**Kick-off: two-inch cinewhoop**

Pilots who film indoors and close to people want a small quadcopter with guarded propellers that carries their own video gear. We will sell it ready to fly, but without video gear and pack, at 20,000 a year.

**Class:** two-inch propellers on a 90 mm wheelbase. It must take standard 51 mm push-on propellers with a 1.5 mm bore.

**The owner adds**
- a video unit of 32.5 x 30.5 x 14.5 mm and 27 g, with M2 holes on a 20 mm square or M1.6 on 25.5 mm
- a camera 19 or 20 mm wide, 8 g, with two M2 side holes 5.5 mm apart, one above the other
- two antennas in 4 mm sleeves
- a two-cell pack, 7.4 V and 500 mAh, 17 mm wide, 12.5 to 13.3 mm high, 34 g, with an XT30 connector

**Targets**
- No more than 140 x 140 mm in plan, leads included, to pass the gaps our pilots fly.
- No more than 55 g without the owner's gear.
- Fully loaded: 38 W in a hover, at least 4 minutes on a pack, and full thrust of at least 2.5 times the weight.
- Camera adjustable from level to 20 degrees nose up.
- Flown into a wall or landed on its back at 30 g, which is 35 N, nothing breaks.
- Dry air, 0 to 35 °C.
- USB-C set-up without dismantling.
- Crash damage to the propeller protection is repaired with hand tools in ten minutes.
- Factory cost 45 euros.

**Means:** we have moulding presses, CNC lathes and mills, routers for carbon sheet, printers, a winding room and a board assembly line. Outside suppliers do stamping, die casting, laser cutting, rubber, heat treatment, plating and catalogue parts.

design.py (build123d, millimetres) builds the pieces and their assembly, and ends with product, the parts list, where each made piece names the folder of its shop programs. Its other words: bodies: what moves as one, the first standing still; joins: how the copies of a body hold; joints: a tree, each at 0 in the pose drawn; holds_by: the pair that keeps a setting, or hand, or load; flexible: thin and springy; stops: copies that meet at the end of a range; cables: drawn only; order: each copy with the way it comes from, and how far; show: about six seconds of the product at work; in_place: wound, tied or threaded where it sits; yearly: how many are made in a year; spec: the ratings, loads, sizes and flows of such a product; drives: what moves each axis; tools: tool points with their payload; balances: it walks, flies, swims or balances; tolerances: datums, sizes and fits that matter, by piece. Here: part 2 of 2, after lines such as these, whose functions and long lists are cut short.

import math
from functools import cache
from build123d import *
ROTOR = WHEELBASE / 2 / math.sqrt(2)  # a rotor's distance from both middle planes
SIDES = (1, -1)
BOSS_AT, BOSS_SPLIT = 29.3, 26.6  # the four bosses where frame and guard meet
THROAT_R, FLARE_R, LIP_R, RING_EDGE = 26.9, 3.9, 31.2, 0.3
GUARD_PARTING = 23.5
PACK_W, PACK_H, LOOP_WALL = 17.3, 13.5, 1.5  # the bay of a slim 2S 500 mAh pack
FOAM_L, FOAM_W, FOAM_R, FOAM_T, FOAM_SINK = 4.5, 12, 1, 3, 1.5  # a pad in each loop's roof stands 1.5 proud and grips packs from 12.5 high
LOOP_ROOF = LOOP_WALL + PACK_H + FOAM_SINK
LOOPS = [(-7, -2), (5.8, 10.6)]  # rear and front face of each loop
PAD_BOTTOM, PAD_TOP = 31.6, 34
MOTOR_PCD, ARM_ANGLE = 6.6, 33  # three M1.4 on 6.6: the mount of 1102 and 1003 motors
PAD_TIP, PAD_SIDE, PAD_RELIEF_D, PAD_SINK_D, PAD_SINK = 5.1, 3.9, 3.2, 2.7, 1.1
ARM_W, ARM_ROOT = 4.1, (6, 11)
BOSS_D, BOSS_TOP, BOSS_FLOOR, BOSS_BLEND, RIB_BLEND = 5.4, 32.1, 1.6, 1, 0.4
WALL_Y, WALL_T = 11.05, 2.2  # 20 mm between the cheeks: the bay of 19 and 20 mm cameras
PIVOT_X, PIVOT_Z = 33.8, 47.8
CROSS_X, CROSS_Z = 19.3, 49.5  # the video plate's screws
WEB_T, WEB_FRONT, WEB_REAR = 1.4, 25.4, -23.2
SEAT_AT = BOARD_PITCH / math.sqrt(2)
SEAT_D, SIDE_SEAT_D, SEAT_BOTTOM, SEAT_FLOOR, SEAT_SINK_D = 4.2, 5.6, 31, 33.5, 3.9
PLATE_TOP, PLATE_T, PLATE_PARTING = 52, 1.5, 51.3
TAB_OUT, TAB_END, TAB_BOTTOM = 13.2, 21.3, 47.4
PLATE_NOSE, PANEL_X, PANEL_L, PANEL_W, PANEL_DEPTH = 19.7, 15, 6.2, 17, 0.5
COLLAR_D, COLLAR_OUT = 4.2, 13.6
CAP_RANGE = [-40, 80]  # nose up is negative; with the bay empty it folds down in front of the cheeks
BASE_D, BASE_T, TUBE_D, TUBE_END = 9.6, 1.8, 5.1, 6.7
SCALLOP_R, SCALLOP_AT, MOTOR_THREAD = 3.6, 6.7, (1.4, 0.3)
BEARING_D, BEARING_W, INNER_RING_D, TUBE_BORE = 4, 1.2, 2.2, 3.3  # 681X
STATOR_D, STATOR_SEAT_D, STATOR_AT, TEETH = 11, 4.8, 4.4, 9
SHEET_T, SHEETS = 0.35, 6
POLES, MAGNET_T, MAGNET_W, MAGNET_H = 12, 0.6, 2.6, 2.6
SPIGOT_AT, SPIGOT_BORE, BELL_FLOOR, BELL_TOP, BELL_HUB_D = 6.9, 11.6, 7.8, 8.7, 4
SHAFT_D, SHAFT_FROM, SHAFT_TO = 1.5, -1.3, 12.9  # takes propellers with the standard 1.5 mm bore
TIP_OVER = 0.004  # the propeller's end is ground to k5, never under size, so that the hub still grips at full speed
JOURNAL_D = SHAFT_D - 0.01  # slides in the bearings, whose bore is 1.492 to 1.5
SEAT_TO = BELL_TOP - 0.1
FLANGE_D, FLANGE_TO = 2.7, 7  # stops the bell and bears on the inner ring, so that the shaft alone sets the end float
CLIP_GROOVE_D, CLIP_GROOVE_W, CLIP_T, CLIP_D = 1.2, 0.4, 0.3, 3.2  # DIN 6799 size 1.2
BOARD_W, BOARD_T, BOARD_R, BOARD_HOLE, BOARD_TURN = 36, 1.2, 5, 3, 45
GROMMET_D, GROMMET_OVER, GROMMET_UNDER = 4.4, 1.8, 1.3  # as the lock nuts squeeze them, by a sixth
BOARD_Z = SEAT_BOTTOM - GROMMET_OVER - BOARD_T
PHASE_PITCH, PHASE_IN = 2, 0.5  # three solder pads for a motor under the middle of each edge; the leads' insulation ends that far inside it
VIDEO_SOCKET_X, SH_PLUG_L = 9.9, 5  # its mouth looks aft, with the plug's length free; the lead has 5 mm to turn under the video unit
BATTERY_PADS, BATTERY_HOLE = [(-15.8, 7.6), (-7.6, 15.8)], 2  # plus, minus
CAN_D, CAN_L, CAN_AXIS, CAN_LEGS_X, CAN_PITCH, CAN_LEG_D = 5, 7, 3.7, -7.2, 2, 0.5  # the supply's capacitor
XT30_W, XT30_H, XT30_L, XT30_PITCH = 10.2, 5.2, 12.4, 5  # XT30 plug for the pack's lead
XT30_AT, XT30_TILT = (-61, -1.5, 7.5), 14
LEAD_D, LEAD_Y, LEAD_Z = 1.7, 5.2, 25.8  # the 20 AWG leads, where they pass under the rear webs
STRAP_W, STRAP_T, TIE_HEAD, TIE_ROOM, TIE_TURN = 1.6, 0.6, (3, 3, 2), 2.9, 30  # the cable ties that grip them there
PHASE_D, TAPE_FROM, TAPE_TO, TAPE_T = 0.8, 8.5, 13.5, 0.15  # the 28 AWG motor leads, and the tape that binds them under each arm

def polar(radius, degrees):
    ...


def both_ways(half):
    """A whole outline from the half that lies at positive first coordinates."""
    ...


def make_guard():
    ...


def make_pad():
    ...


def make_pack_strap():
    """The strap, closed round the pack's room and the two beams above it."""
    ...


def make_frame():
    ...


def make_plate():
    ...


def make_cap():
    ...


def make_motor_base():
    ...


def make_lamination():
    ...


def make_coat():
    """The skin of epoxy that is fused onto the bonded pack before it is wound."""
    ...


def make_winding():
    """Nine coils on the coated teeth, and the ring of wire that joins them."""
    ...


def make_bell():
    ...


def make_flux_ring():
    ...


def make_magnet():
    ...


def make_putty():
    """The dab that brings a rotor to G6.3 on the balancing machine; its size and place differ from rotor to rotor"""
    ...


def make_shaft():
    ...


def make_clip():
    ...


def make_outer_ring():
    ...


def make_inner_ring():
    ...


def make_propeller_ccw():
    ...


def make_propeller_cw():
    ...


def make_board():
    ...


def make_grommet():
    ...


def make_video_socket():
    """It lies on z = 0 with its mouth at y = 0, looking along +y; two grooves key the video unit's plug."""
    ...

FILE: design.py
@cache
def make_capacitor():
    """A can that lies over the board along -x, its legs bent down at x = 0."""
    with BuildPart() as can:
        with BuildSketch(Plane.YZ.offset(-1)):
            with Locations((0, CAN_AXIS)):
                Circle(CAN_D / 2)
        extrude(amount=-CAN_L)
        fillet(can.edges().filter_by(GeomType.CIRCLE), 0.4)
        for y in (CAN_PITCH / 2, -CAN_PITCH / 2):
            with BuildLine() as leg:
                FilletPolyline((-1.2, y, CAN_AXIS), (0, y, CAN_AXIS), (0, y, -BOARD_T - 0.5), radius=0.7)
            with BuildSketch(Plane((0, y, -BOARD_T - 0.5))):
                Circle(CAN_LEG_D / 2)
            sweep(path=leg.line)
    return can.part


@cache
def make_xt30():
    """Its solder cups are at x = 0 and its mouth looks along +x. As on every XT30, the bevelled side (+y), which keys it, is minus, and the square side plus."""
    with BuildSketch() as section:
        Rectangle(XT30_W, XT30_H)
        chamfer(section.vertices().group_by(Axis.X)[-1], 1.4)
        fillet(section.vertices().group_by(Axis.X)[0], 0.5)
    with BuildPart() as plug:
        extrude(Plane.YZ * section.sketch, amount=XT30_L)
        extrude(Plane.YZ.offset(XT30_L) * offset(section.sketch, -0.6, mode=Mode.PRIVATE), amount=-6, mode=Mode.SUBTRACT)
        with BuildSketch(Plane.YZ.offset(-1.5)):
            with GridLocations(XT30_PITCH, 0, 2, 1):
                Circle(1)
        extrude(amount=XT30_L + 0.8)
    return plug.part


def screw(d, length, head_d, head_h, key):
    """A button head with a hexagon socket; the origin is under the head."""
    with BuildPart() as part:
        Cylinder(head_d / 2, head_h, align=(Align.CENTER, Align.CENTER, Align.MIN))
        fillet(part.edges().sort_by(Axis.Z)[-1], 0.45 * head_h)
        Cylinder(d / 2, length, align=(Align.CENTER, Align.CENTER, Align.MAX))
        chamfer(part.edges().sort_by(Axis.Z)[0], 0.12 * d)
        with BuildSketch(Plane.XY.offset(head_h)):
            RegularPolygon(key / 2, 6, major_radius=False)
        extrude(amount=-0.65 * head_h, mode=Mode.SUBTRACT)
    return part.part


SCREWS = {"Motor screw": (1.4, 3, 2.5, 0.9, 0.9), "Plate screw": (1.4, 3.5, 2, 0.9, 0.9), "Guard screw": (1.6, 6, 2.9, 1.1, 1.1),
          "Board screw": (2, 10, 3.5, 1.1, 1.3), "Cap screw": (2, 6, 3.6, 1.6, 1.5)}  # thread, length, head across and high, key


@cache
def make_screw(name):
    return screw(*SCREWS[name])


@cache
def make_nut():
    """ISO 10511 M2, with its nylon ring on top."""
    with BuildPart() as nut:
        with BuildSketch():
            RegularPolygon(2, 6, major_radius=False)
        extrude(amount=1.6)
        with Locations((0, 0, 1.6)):
            Cone(1.9, 1.6, 0.6, align=(Align.CENTER, Align.CENTER, Align.MIN))
        Hole(1)
    return nut.part


@cache
def make_tie():
    """A cable tie, drawn tight round a rear web and the lead under it; it loops about x, and its head lies on the web."""
    height = BOSS_TOP - 0.1 - (LEAD_Z - LEAD_D / 2)
    with BuildPart() as tie:
        with BuildSketch(Plane.YZ):
            RectangleRounded(TIE_ROOM + 2 * STRAP_T, height + 2 * STRAP_T, STRAP_T + 0.1)
            Rectangle(TIE_ROOM, height, mode=Mode.SUBTRACT)
        extrude(amount=STRAP_W / 2, both=True)
        with Locations((0, 0, height / 2 + STRAP_T)):
            Box(*TIE_HEAD, align=(Align.CENTER, Align.CENTER, Align.MIN))
    return tie.part


@cache
def make_tape():
    """Tape, wound round an arm and the three leads under it, in the motor's axes."""
    with BuildSketch() as bundle:
        Polygon(*both_ways([(ARM_W / 2, PAD_BOTTOM - PAD_TOP), (ARM_W / 2, 0), (1.5 * PHASE_D + 0.1, PHASE_D + 0.05)]), align=None)
    with BuildPart() as tape:
        with BuildSketch(Plane.YZ.offset(-TAPE_TO)):
            offset(bundle.sketch, TAPE_T)
            add(bundle.sketch, mode=Mode.SUBTRACT)
        extrude(amount=TAPE_TO - TAPE_FROM, dir=(1, 0, 0))
    return tape.part


# ---------------------------------------------------------------- where things stand
CORNERS = {"front left": (1, 1), "rear left": (-1, 1), "rear right": (-1, -1), "front right": (1, -1)}
MOTORS = [Pos(x * ROTOR, y * ROTOR, PAD_BOTTOM) * Rot(0, 0, y * (90 - x * (90 - ARM_ANGLE))) * Rot(180, 0, 0) for x, y in CORNERS.values()]
HUBS = [Pos(x * ROTOR, y * ROTOR, PAD_BOTTOM - BELL_TOP) for x, y in CORNERS.values()]
BEARING_AT = (0, TUBE_END - BEARING_W)
BOARD = Pos(0, 0, BOARD_Z) * Rot(0, 0, BOARD_TURN)
PHASE_PADS = [BOARD * Rot(0, 0, 90 * k - 90) * Pos(0, BOARD_W / 2 - PHASE_IN, 0) * Rot(0, 180, 0) for k in range(4)]
VIDEO_SOCKET = Pos(VIDEO_SOCKET_X, 0, BOARD_Z + BOARD_T) * Rot(0, 0, 90)
XT30 = Pos(XT30_AT) * Rot(0, -XT30_TILT, 0)
SEATS = PolarLocations(SEAT_AT, 4).locations
TIE_X = -BOSS_AT + (BOSS_AT + WEB_REAR) * LEAD_Y / (WALL_Y - 0.4)
TIES = [Pos(TIE_X, side * LEAD_Y, (BOSS_TOP - 0.1 + LEAD_Z - LEAD_D / 2) / 2) * Rot(0, 0, side * TIE_TURN) for side in SIDES]

if __name__ == "__main__":
    assembly = Compound(children=[
        Pos(0, 0, 0) * make_frame(),  # Main frame-1
        Pos(0, 0, 0) * make_guard(),  # Guard-1
        *[Pos((rear + front) / 2, 0, LOOP_ROOF - FOAM_T) * make_pad() for rear, front in LOOPS],  # Pack pad
        Pos(0, 0, 0) * make_pack_strap(),  # Pack strap-1
        Pos(0, 0, 0) * make_plate(),  # Video plate-1
        Pos(PIVOT_X, 0, PIVOT_Z) * make_cap(),  # Camera cap-1
        *[Pos(PIVOT_X, side * COLLAR_OUT, PIVOT_Z) * Rot(-90 * side, 0, 0) * make_screw("Cap screw") for side in SIDES],  # Cap screw
        *[Pos(end * CROSS_X, side * (TAB_OUT - 0.02), CROSS_Z) * Rot(-90 * side, 0, 0) * make_screw("Plate screw") for side in SIDES for end in SIDES],  # Plate screw
        *[place * Pos(0, 0, BOSS_SPLIT + BOSS_FLOOR) * make_screw("Guard screw") for place in PolarLocations(BOSS_AT, 4)],  # Guard screw
        *[motor * make_motor_base() for motor in MOTORS],  # Motor base
        *[motor * place * Pos(0, 0, PAD_BOTTOM - PAD_TOP + PAD_SINK) * Rot(180, 0, 0) * make_screw("Motor screw") for motor in MOTORS for place in PolarLocations(MOTOR_PCD / 2, 3)],  # Motor screw
        *[motor * Pos(0, 0, at) * make_outer_ring() for motor in MOTORS for at in BEARING_AT],  # Bearing outer
        *[motor * Pos(0, 0, at) * make_inner_ring() for motor in MOTORS for at in BEARING_AT],  # Bearing inner
        *[motor * Pos(0, 0, STATOR_AT + k * SHEET_T) * make_lamination() for motor in MOTORS for k in range(SHEETS)],  # Stator lamination
        *[motor * Pos(0, 0, STATOR_AT + SHEETS * SHEET_T / 2) * make_coat() for motor in MOTORS],  # Stator coat
        *[motor * Pos(0, 0, STATOR_AT + SHEETS * SHEET_T / 2) * make_winding() for motor in MOTORS],  # Stator winding
        *[motor * make_bell() for motor in MOTORS],  # Rotor bell
        *[motor * make_flux_ring() for motor in MOTORS],  # Flux ring
        *[motor * place * make_magnet() for motor in MOTORS for place in PolarLocations(0, POLES)],  # Magnet
        *[motor * Rot(0, 0, 52) * make_putty() for motor in MOTORS],  # Balance putty
        *[motor * make_shaft() for motor in MOTORS],  # Motor shaft
        *[motor * Pos(0, 0, -CLIP_T) * make_clip() for motor in MOTORS],  # Shaft clip
        *[hub * make_propeller_cw() for hub in HUBS[0::2]],  # Propeller CW
        *[hub * make_propeller_ccw() for hub in HUBS[1::2]],  # Propeller CCW
        BOARD * make_board(),  # Control board-1
        *[seat * Pos(0, 0, BOARD_Z) * make_grommet() for seat in SEATS],  # Grommet
        *[seat * Pos(0, 0, SEAT_FLOOR) * make_screw("Board screw") for seat in SEATS],  # Board screw
        *[seat * Pos(0, 0, BOARD_Z - GROMMET_UNDER) * Rot(180, 0, 0) * make_nut() for seat in SEATS],  # Board nut
        VIDEO_SOCKET * make_video_socket(),  # Video socket-1
        Pos(CAN_LEGS_X, 0, BOARD_Z + BOARD_T) * make_capacitor(),  # Capacitor-1
        *[place * make_tie() for place in TIES],  # Cable tie
        *[motor * make_tape() for motor in MOTORS],  # Lead tape
        XT30 * make_xt30(),  # Battery plug-1
    ])


def at(place, *point):
    """A point of a placed piece, in the craft's axes."""
    return [round(v, 2) for v in (place * Pos(*point)).position]


def way(place, *direction):
    """A direction of a placed piece, in the craft's axes."""
    return [round(v, 3) for v in (place * Pos(*direction)).position - place.position]


def copies(name, k, each):
    """The names of the copies that motor k has of a piece."""
    return [f"{name}-{k * each + i + 1}" for i in range(each)]


def prop_of(k):
    return f"Propeller {'CCW' if k % 2 else 'CW'}-{k // 2 + 1}"


def male(name, pitch):
    """A screw's thread; a negative pitch forms its own in plastic."""
    d, length = SCREWS[name][:2]
    return [{"male": True, "d": d, "pitch": pitch, "from": [0, 0, 0], "to": [0, 0, -length]}]


def rotor_of(k):
    return [f"Rotor bell-{k + 1}", f"Flux ring-{k + 1}", f"Motor shaft-{k + 1}", f"Shaft clip-{k + 1}", f"Balance putty-{k + 1}", prop_of(k), *copies("Magnet", k, POLES), *copies("Bearing inner", k, 2)]


def motor_joins(k):
    base, bell, ring, shaft, sheets = f"Motor base-{k + 1}", f"Rotor bell-{k + 1}", f"Flux ring-{k + 1}", f"Motor shaft-{k + 1}", copies("Stator lamination", k, SHEETS)
    coat = f"Stator coat-{k + 1}"
    # The inner rings slide on the shaft and are shut in between its flange and the clip, so that the rotor can be drawn out.
    return [*([sheet, other, "glue"] for sheet, other in zip(sheets, sheets[1:])), *([sheet, base, "glue"] for sheet in sheets), [coat, sheets[0], "glue"], [f"Stator winding-{k + 1}", coat, "tie"],
            *([outer, base, "press"] for outer in copies("Bearing outer", k, 2)), [shaft, bell, "press"], [ring, bell, "press"], [ring, bell, "glue"],
            *([magnet, seat, "glue"] for magnet in copies("Magnet", k, POLES) for seat in (ring, bell)),
            [f"Balance putty-{k + 1}", bell, "glue"], [f"Shaft clip-{k + 1}", shaft, "snap"], [prop_of(k), shaft, "press"], [f"Lead tape-{k + 1}", "Main frame-1", "glue"]]


UP, DOWN = [0, 0, 1], [0, 0, -1]


def motor_steps(k):
    """One motor, built aside and screwed under its pad. The stator is stacked on a keyed mandrel, bonded, coated and wound before it meets the base; the rotor is balanced last."""
    n, outers, inners, sheets = k + 1, copies("Bearing outer", k, 2), copies("Bearing inner", k, 2), copies("Stator lamination", k, SHEETS)
    stator = [{"put": sheets[:1]}, *({"put": [sheet], "from": DOWN, "travel": 3} for sheet in sheets[1:]), {"put": [f"Stator coat-{n}"], "in_place": "poured"}, {"put": [f"Stator winding-{n}"], "in_place": "wound"}]
    rotor = [{"put": [f"Rotor bell-{n}"]}, {"put": [f"Motor shaft-{n}"], "from": UP, "travel": 8}, {"put": [f"Flux ring-{n}"], "from": UP, "travel": 12},
             {"put": copies("Magnet", k, POLES), "from": UP, "travel": 12}, {"put": [f"Balance putty-{n}"], "in_place": "poured"}]
    motor = [{"put": [f"Motor base-{n}"]}, {"put": [outers[0], inners[0]], "from": UP, "travel": 4}, {"put": [outers[1], inners[1]], "from": DOWN, "travel": 4},
             {"group": f"stator {n}", "steps": stator}, {"put": [f"@stator {n}"], "from": DOWN, "travel": 6},
             {"group": f"rotor {n}", "steps": rotor}, {"put": [f"@rotor {n}"], "from": DOWN, "travel": 10}, {"put": [f"Shaft clip-{n}"], "from": way(MOTORS[k], -1, 0, 0), "travel": 7}]
    return [{"group": f"motor {n}", "steps": motor}, {"put": [f"@motor {n}"], "from": DOWN, "travel": 12}, {"put": copies("Motor screw", k, 3), "from": UP, "travel": 6}]


def motor_lead(k, phase):
    """One of a motor's three leads: from the winding up through a scallop of the base, 2 mm clear of the rotor, through the tape under the arm, to its solder pad under the board."""
    across, under, inward = (PHASE_D + 0.02) * phase, PHASE_D / 2 + 0.02, way(MOTORS[k], -1, 0, 0)
    return {"d": PHASE_D, "finish": "black rubber", "through": [["frame", at(MOTORS[k], -3.8, across, 3.1), way(MOTORS[k], -1, 0, -1.2)], ["frame", at(MOTORS[k], -TAPE_FROM, across, under), inward],
                                                                 ["frame", at(MOTORS[k], -TAPE_TO - 0.5, across, under), inward], ["frame", at(PHASE_PADS[k], -phase * PHASE_PITCH, 0, PHASE_D / 2 + 0.05), way(PHASE_PADS[k], 0, -1, 0)]]}


def battery_lead(pad, side, finish):
    """From a hole in the board, through its tie, past the boss, along the middle between the ducts, over the rear bridge and down to the XT30."""
    y = XT30_AT[1] + side * XT30_PITCH / 2
    return {"d": LEAD_D, "finish": finish, "through": [["frame", at(BOARD, *pad, -0.3), [-1, 0, -0.6]], ["frame", [round(TIE_X, 2), LEAD_Y * side, LEAD_Z], [-1, 0, 0]], ["frame", [-42, side, 26], [-1, 0, 0.1]],
                                                       ["frame", [-55, y, 28], [-1, 0, 0]], ["frame", [-63.5, y, 21], [-0.5, 0, -1]], ["frame", [-68, y, 12], [-0.1, 0, -1]],
                                                       ["frame", at(XT30, -1.5, side * XT30_PITCH / 2, 0), way(XT30, 1, 0, 0)]]}


KT = 60 / (2 * math.pi * 10000)  # N m an ampere, at 10,000 rpm a volt
VOLTS, RATED_A, PEAK_A, LOADED_RPM = 7.4, 3, 7, 42000
PEAK_THRUST, KNOCK = 1.1, 35  # N: one rotor on a full pack; the loaded craft at 30 g
PLASTIC = {"material": "PC", "finish": "black plastic"}
SMOKED = {"material": "PC", "finish": "#a9adb2 plastic", "grams": 0.5}

product = {
    "name": "Two-inch cinewhoop quadcopter",
    "yearly": 20000,
    "balances": True,
    "pieces": {
        "Main frame": {"folder": "main_frame", **PLASTIC},
        "Guard": {"folder": "guard", **PLASTIC, "material": "PC-GF30"},
        "Video plate": {"folder": "video_plate", **PLASTIC},
        "Camera cap": {"folder": "camera_cap", **PLASTIC, "flexible": True},
        "Pack pad": {"folder": "pack_pad", "material": "foam", "finish": "black rubber"},
        "Motor base": {"folder": "motor_base", "material": "aluminium 7075-T6", "finish": "black anodised",
                       "threads": [{"male": False, "d": MOTOR_THREAD[0], "pitch": MOTOR_THREAD[1], "from": [*polar(MOTOR_PCD / 2, a), 0], "to": [*polar(MOTOR_PCD / 2, a), BASE_T]} for a in (0, 120, 240)]},
        "Rotor bell": {"folder": "rotor_bell", "material": "aluminium 7075-T6", "finish": "black anodised"},
        "Flux ring": {"folder": "flux_ring", "material": "mild steel S235", "finish": "blackened steel"},
        "Motor shaft": {"folder": "motor_shaft", "material": "stainless steel 420", "finish": "stainless steel"},
        "Stator lamination": {"folder": "stator_lamination", "material": "electrical steel M270-35A", "finish": "steel"},
        "Control board": {"folder": "control_board", "material": "FR4", "finish": "black plastic"},
        # The propellers are the trade's standard spares, balanced by their maker.
        "Propeller CW": {"bought": "two-inch four-blade propeller 51 mm, 1.5 mm push-on bore, clockwise", **SMOKED},
        "Propeller CCW": {"bought": "two-inch four-blade propeller 51 mm, 1.5 mm push-on bore, anticlockwise", **SMOKED},
        "Stator winding": {"bought": "enamelled copper wire 0.28 mm, three-phase motor winding in star, 8 turns a tooth, 7.4 V, 7.4 A peak", "material": "copper", "finish": "copper", "grams": 0.42},
        "Stator coat": {"bought": "insulating epoxy resin, class F, for coating stators", "material": "resin", "finish": "#2f4a3c plastic", "grams": 0.03},
        "Magnet": {"bought": "NdFeB N48SH arc magnet 2.6 x 2.6 x 0.6", "finish": "nickel", "grams": 0.031},
        "Balance putty": {"bought": "two-part epoxy resin for balancing", "material": "resin", "finish": "#3a6ea5 plastic", "grams": 0.001},
        "Bearing outer": {"bought": "ball bearing 681X 1.5 x 4 x 1.2", "finish": "steel", "grams": 0.05},
        "Bearing inner": {"bought": "ball bearing 681X 1.5 x 4 x 1.2", "finish": "steel", "grams": 0.02},
        "Shaft clip": {"bought": "E-clip DIN 6799 size 1.2", "material": "spring steel", "finish": "blackened steel", "grams": 0.01, "flexible": True},
        "Grommet": {"bought": "silicone damping grommet M2", "material": "silicone", "finish": "black rubber", "grams": 0.05},
        "Pack strap": {"bought": "hook-and-loop battery strap 6 x 100 x 1.2, rubber-faced", "material": "fabric", "finish": "black rubber", "grams": 0.4, "flexible": True},
        "Video socket": {"bought": "JST SM06B-SRSS socket, side entry", "finish": "#d8d2c0 plastic", "grams": 0.12},
        "Capacitor": {"bought": "low-ESR polymer capacitor 150 uF 16 V, 5 x 7", "finish": "black plastic", "grams": 0.3},
        "Battery plug": {"bought": "XT30 male plug 15 A, 30 A peak", "finish": "#d9a91c plastic", "grams": 0.9},
        "Cable tie": {"bought": "nylon cable tie 1.6 x 70, cut short", "material": "PA6", "finish": "black plastic", "grams": 0.05, "flexible": True},
        "Lead tape": {"bought": "acetate cloth tape 5 mm, self-adhesive", "material": "fabric", "finish": "black plastic", "grams": 0.015},
        # The motor screws are drawn to 0.012 N m over their patch's drag, which is 14 MPa under their heads. The patch is dry nylon, fused on the 1.2 mm next to the tip, and wedges
        # in the aluminium base's thread. No adhesive goes on them: it would wipe off in the pad's holes and crack the polycarbonate.
        "Motor screw": {"bought": "button head screw M1.4 x 3 with nylon patch", "material": "steel", "finish": "nickel", "threads": male("Motor screw", MOTOR_THREAD[1])},
        # The plate screws work as cross pins, in shear; they take all 1.8 mm that the posts are thick.
        "Plate screw": {"bought": "thread-forming button head screw 1.4 x 3.5", "material": "steel", "finish": "nickel", "threads": male("Plate screw", -0.3)},
        "Guard screw": {"bought": "thread-forming button head screw 1.6 x 6", "material": "steel", "finish": "blackened steel", "threads": male("Guard screw", -0.5)},
        "Cap screw": {"bought": "button head screw M2 x 6", "material": "steel", "finish": "nickel", "threads": male("Cap screw", 0.4)},
        "Board screw": {"bought": "button head screw M2 x 10", "material": "steel", "finish": "nickel", "threads": male("Board screw", 0.4)},
        "Board nut": {"bought": "ISO10511 M2"},
    },
    "tolerances": {"Motor shaft": {"general": "ISO 2768-mK", "datums": [[(JOURNAL_D + FLANGE_D) / 4, 0, TUBE_END], [JOURNAL_D / 2, 0, TUBE_END / 2]],
                                   "features": [{"at": [SHAFT_D / 2, 0, (SEAT_TO + SHAFT_TO) / 2], "size": [0, TIP_OVER]}]}},
    "bodies": {"frame": ["Main frame-1"], **{f"{corner} rotor": rotor_of(k) for k, corner in enumerate(CORNERS)}, "cap": ["Camera cap-1", *copies("Cap screw", 0, 2)]},
    "joins": [*(join for k in range(4) for join in motor_joins(k)), ["Video socket-1", "Control board-1", "solder"], ["Capacitor-1", "Control board-1", "solder"],
              *([f"Grommet-{k + 1}", "Control board-1", "snap"] for k in range(4)), *([tie, "Main frame-1", "tie"] for tie in copies("Cable tie", 0, 2)),
              *([pad, "Guard-1", "glue"] for pad in copies("Pack pad", 0, 2)), ["Pack strap-1", "Guard-1", "tie"], *([pin, "Camera cap-1", "press"] for pin in copies("Cap screw", 0, 2))],
    "joints": [*({"name": corner, "type": "hinge", "on": "frame", "moves": f"{corner} rotor", "at": at(motor, 0, 0, TUBE_END / 2), "axis": UP} for corner, motor in zip(CORNERS, MOTORS)),
               {"name": "cap tilt", "type": "hinge", "on": "frame", "moves": "cap", "at": [PIVOT_X, 0, PIVOT_Z], "axis": [0, 1, 0], "range": CAP_RANGE, "holds_by": ["Camera cap-1", "Main frame-1"]}],
    "stops": [{"joint": "cap tilt", "at": end, "between": ["Camera cap-1", "Main frame-1"]} for end in CAP_RANGE],  # its shoulders meet the cheeks' edges
    # At full throttle a rotor makes 42,000 rpm and 0.9 N on 7.4 V, so the four lift three times the 121 g of a loaded craft; it hovers at 24,000 rpm.
    "drives": [{"joint": corner, "by": [f"Stator winding-{k + 1}", f"Flux ring-{k + 1}"], "rated": round(KT * RATED_A, 4), "peak": round(KT * PEAK_A, 4), "speed": 6 * LOADED_RPM} for k, corner in enumerate(CORNERS)],
    "tools": [{"on": "Video plate-1", "at": [0, 0, PLATE_TOP - 9], "payload_kg": 0.027},  # video unit
              {"on": "Main frame-1", "at": [PIVOT_X, 0, PIVOT_Z], "payload_kg": 0.008},  # camera
              {"on": "Guard-1", "at": [0, 0, LOOP_WALL + PACK_H / 2], "payload_kg": 0.034}],  # pack
    # Supply: a 2S pack, 7.4 V (8.4 full), 5 A in a hover and 30 A for seconds, through the XT30 and two 20 AWG leads to J1 and J2. Pulling the plug is the stop; the radio disarms.
    # As on all such craft the motors' path has no fuse: the processor limits current and low voltage by its shunt and divider, and D3 and the capacitor clamp spikes.
    # VBAT, 7.4 V: four 12 A speed controllers with a P and an N FET and a push-pull gate driver for each half bridge, each to its motor by the solder pads J3 to J6 and three 28 AWG leads (2.2 A in a hover, 7.4 A peak).
    # Video, 7.4 V: through the 2 A fuse F1 to J7, which takes the video unit's own six-way lead (1.5 A). Its S.BUS line reaches the processor through the inverter Q25.
    # 5 V, 1 A: step-down converter U5 through D1, or USB-C through D2; feeds the 3.3 V regulator and the camera pads. The TVS array U24 clamps the USB data lines at their socket.
    # 3.3 V, 0.5 A: regulator U6; feeds processor, gyro, receiver, display chip, current amplifier and the speed controllers' processors.
    # Sensors are on the board: gyro and accelerometer on SPI1, pack voltage and current on two ADC pins, each rotor's position by back EMF. The FETs brake; there is no encoder.
    "cables": [*(motor_lead(k, phase) for k in range(4) for phase in (-1, 0, 1)),
               battery_lead(BATTERY_PADS[0], -1, "#c0281e plastic"), battery_lead(BATTERY_PADS[1], 1, "black rubber")],

    "order": [
        {"put": ["Main frame-1"]},
        *(step for k in range(4) for step in motor_steps(k)),
        {"group": "board", "steps": [{"put": ["Control board-1"]}, {"put": ["Video socket-1"], "from": UP, "travel": 5},
                                     {"put": ["Capacitor-1"], "from": UP, "travel": 8}, {"put": copies("Grommet", 0, 4), "from": UP, "travel": 6}]},
        {"put": ["@board"], "from": DOWN, "travel": 20},
        {"put": copies("Board screw", 0, 4), "from": UP, "travel": 12},
        {"put": copies("Board nut", 0, 4), "from": DOWN, "travel": 6},
        # here the motor leads are soldered to the board from below
        {"put": copies("Cable tie", 0, 2), "in_place": "tied"},
        {"put": copies("Lead tape", 0, 4), "in_place": "wound"},
        {"group": "guard", "steps": [{"put": ["Guard-1"]}, *({"put": [f"Pack pad-{k + 1}"], "path": [[0, 0, -2], [-8 * side, 0, 0]]} for k, side in enumerate(SIDES)),
                                     {"put": ["Pack strap-1"], "in_place": "tied"}]},
        {"put": ["@guard"], "from": DOWN, "travel": 15},
        {"put": copies("Guard screw", 0, 4), "from": UP, "travel": 12},
        {"put": ["Battery plug-1"], "from": [-1, 0, 0], "travel": 10},  # it came with the board, on its leads, and is only laid over the rear bridge here
        {"put": ["Video plate-1"], "from": UP, "travel": 12},
        *({"put": copies("Plate screw", k, 2), "from": [0, side, 0], "travel": 6} for k, side in enumerate(SIDES)),
        {"put": ["Camera cap-1"], "from": UP, "travel": 14},
        *({"put": [f"Cap screw-{k + 1}"], "from": [0, side, 0], "travel": 9} for k, side in enumerate(SIDES)),
        {"put": [prop_of(k) for k in range(4)], "from": DOWN, "travel": 10},
    ],
    "show": [{"move": {"cap tilt": -20}, "seconds": 1},
             {"move": {corner: (1800 if k % 2 else -1800) for k, corner in enumerate(CORNERS)}, "seconds": 4, "steady": True},
             {"move": {"cap tilt": 0}, "seconds": 1}],
    "spec": {"grams": 52, "size": [126, 126, None], "volts": VOLTS, "watts": 38.7,
             "loads": [{"on": "Guard-1", "newtons": KNOCK, "way": [-1, 0, 0], "at": [ROTOR + LIP_R, ROTOR, GUARD_PARTING]},  # flown into a wall
                       {"on": "Video plate-1", "newtons": KNOCK, "way": DOWN, "at": [PANEL_X, 0, PLATE_TOP]},  # landed on its back
                       {"on": "Main frame-1", "newtons": PEAK_THRUST, "way": UP, "at": [ROTOR, ROTOR, PAD_BOTTOM]}]},
}
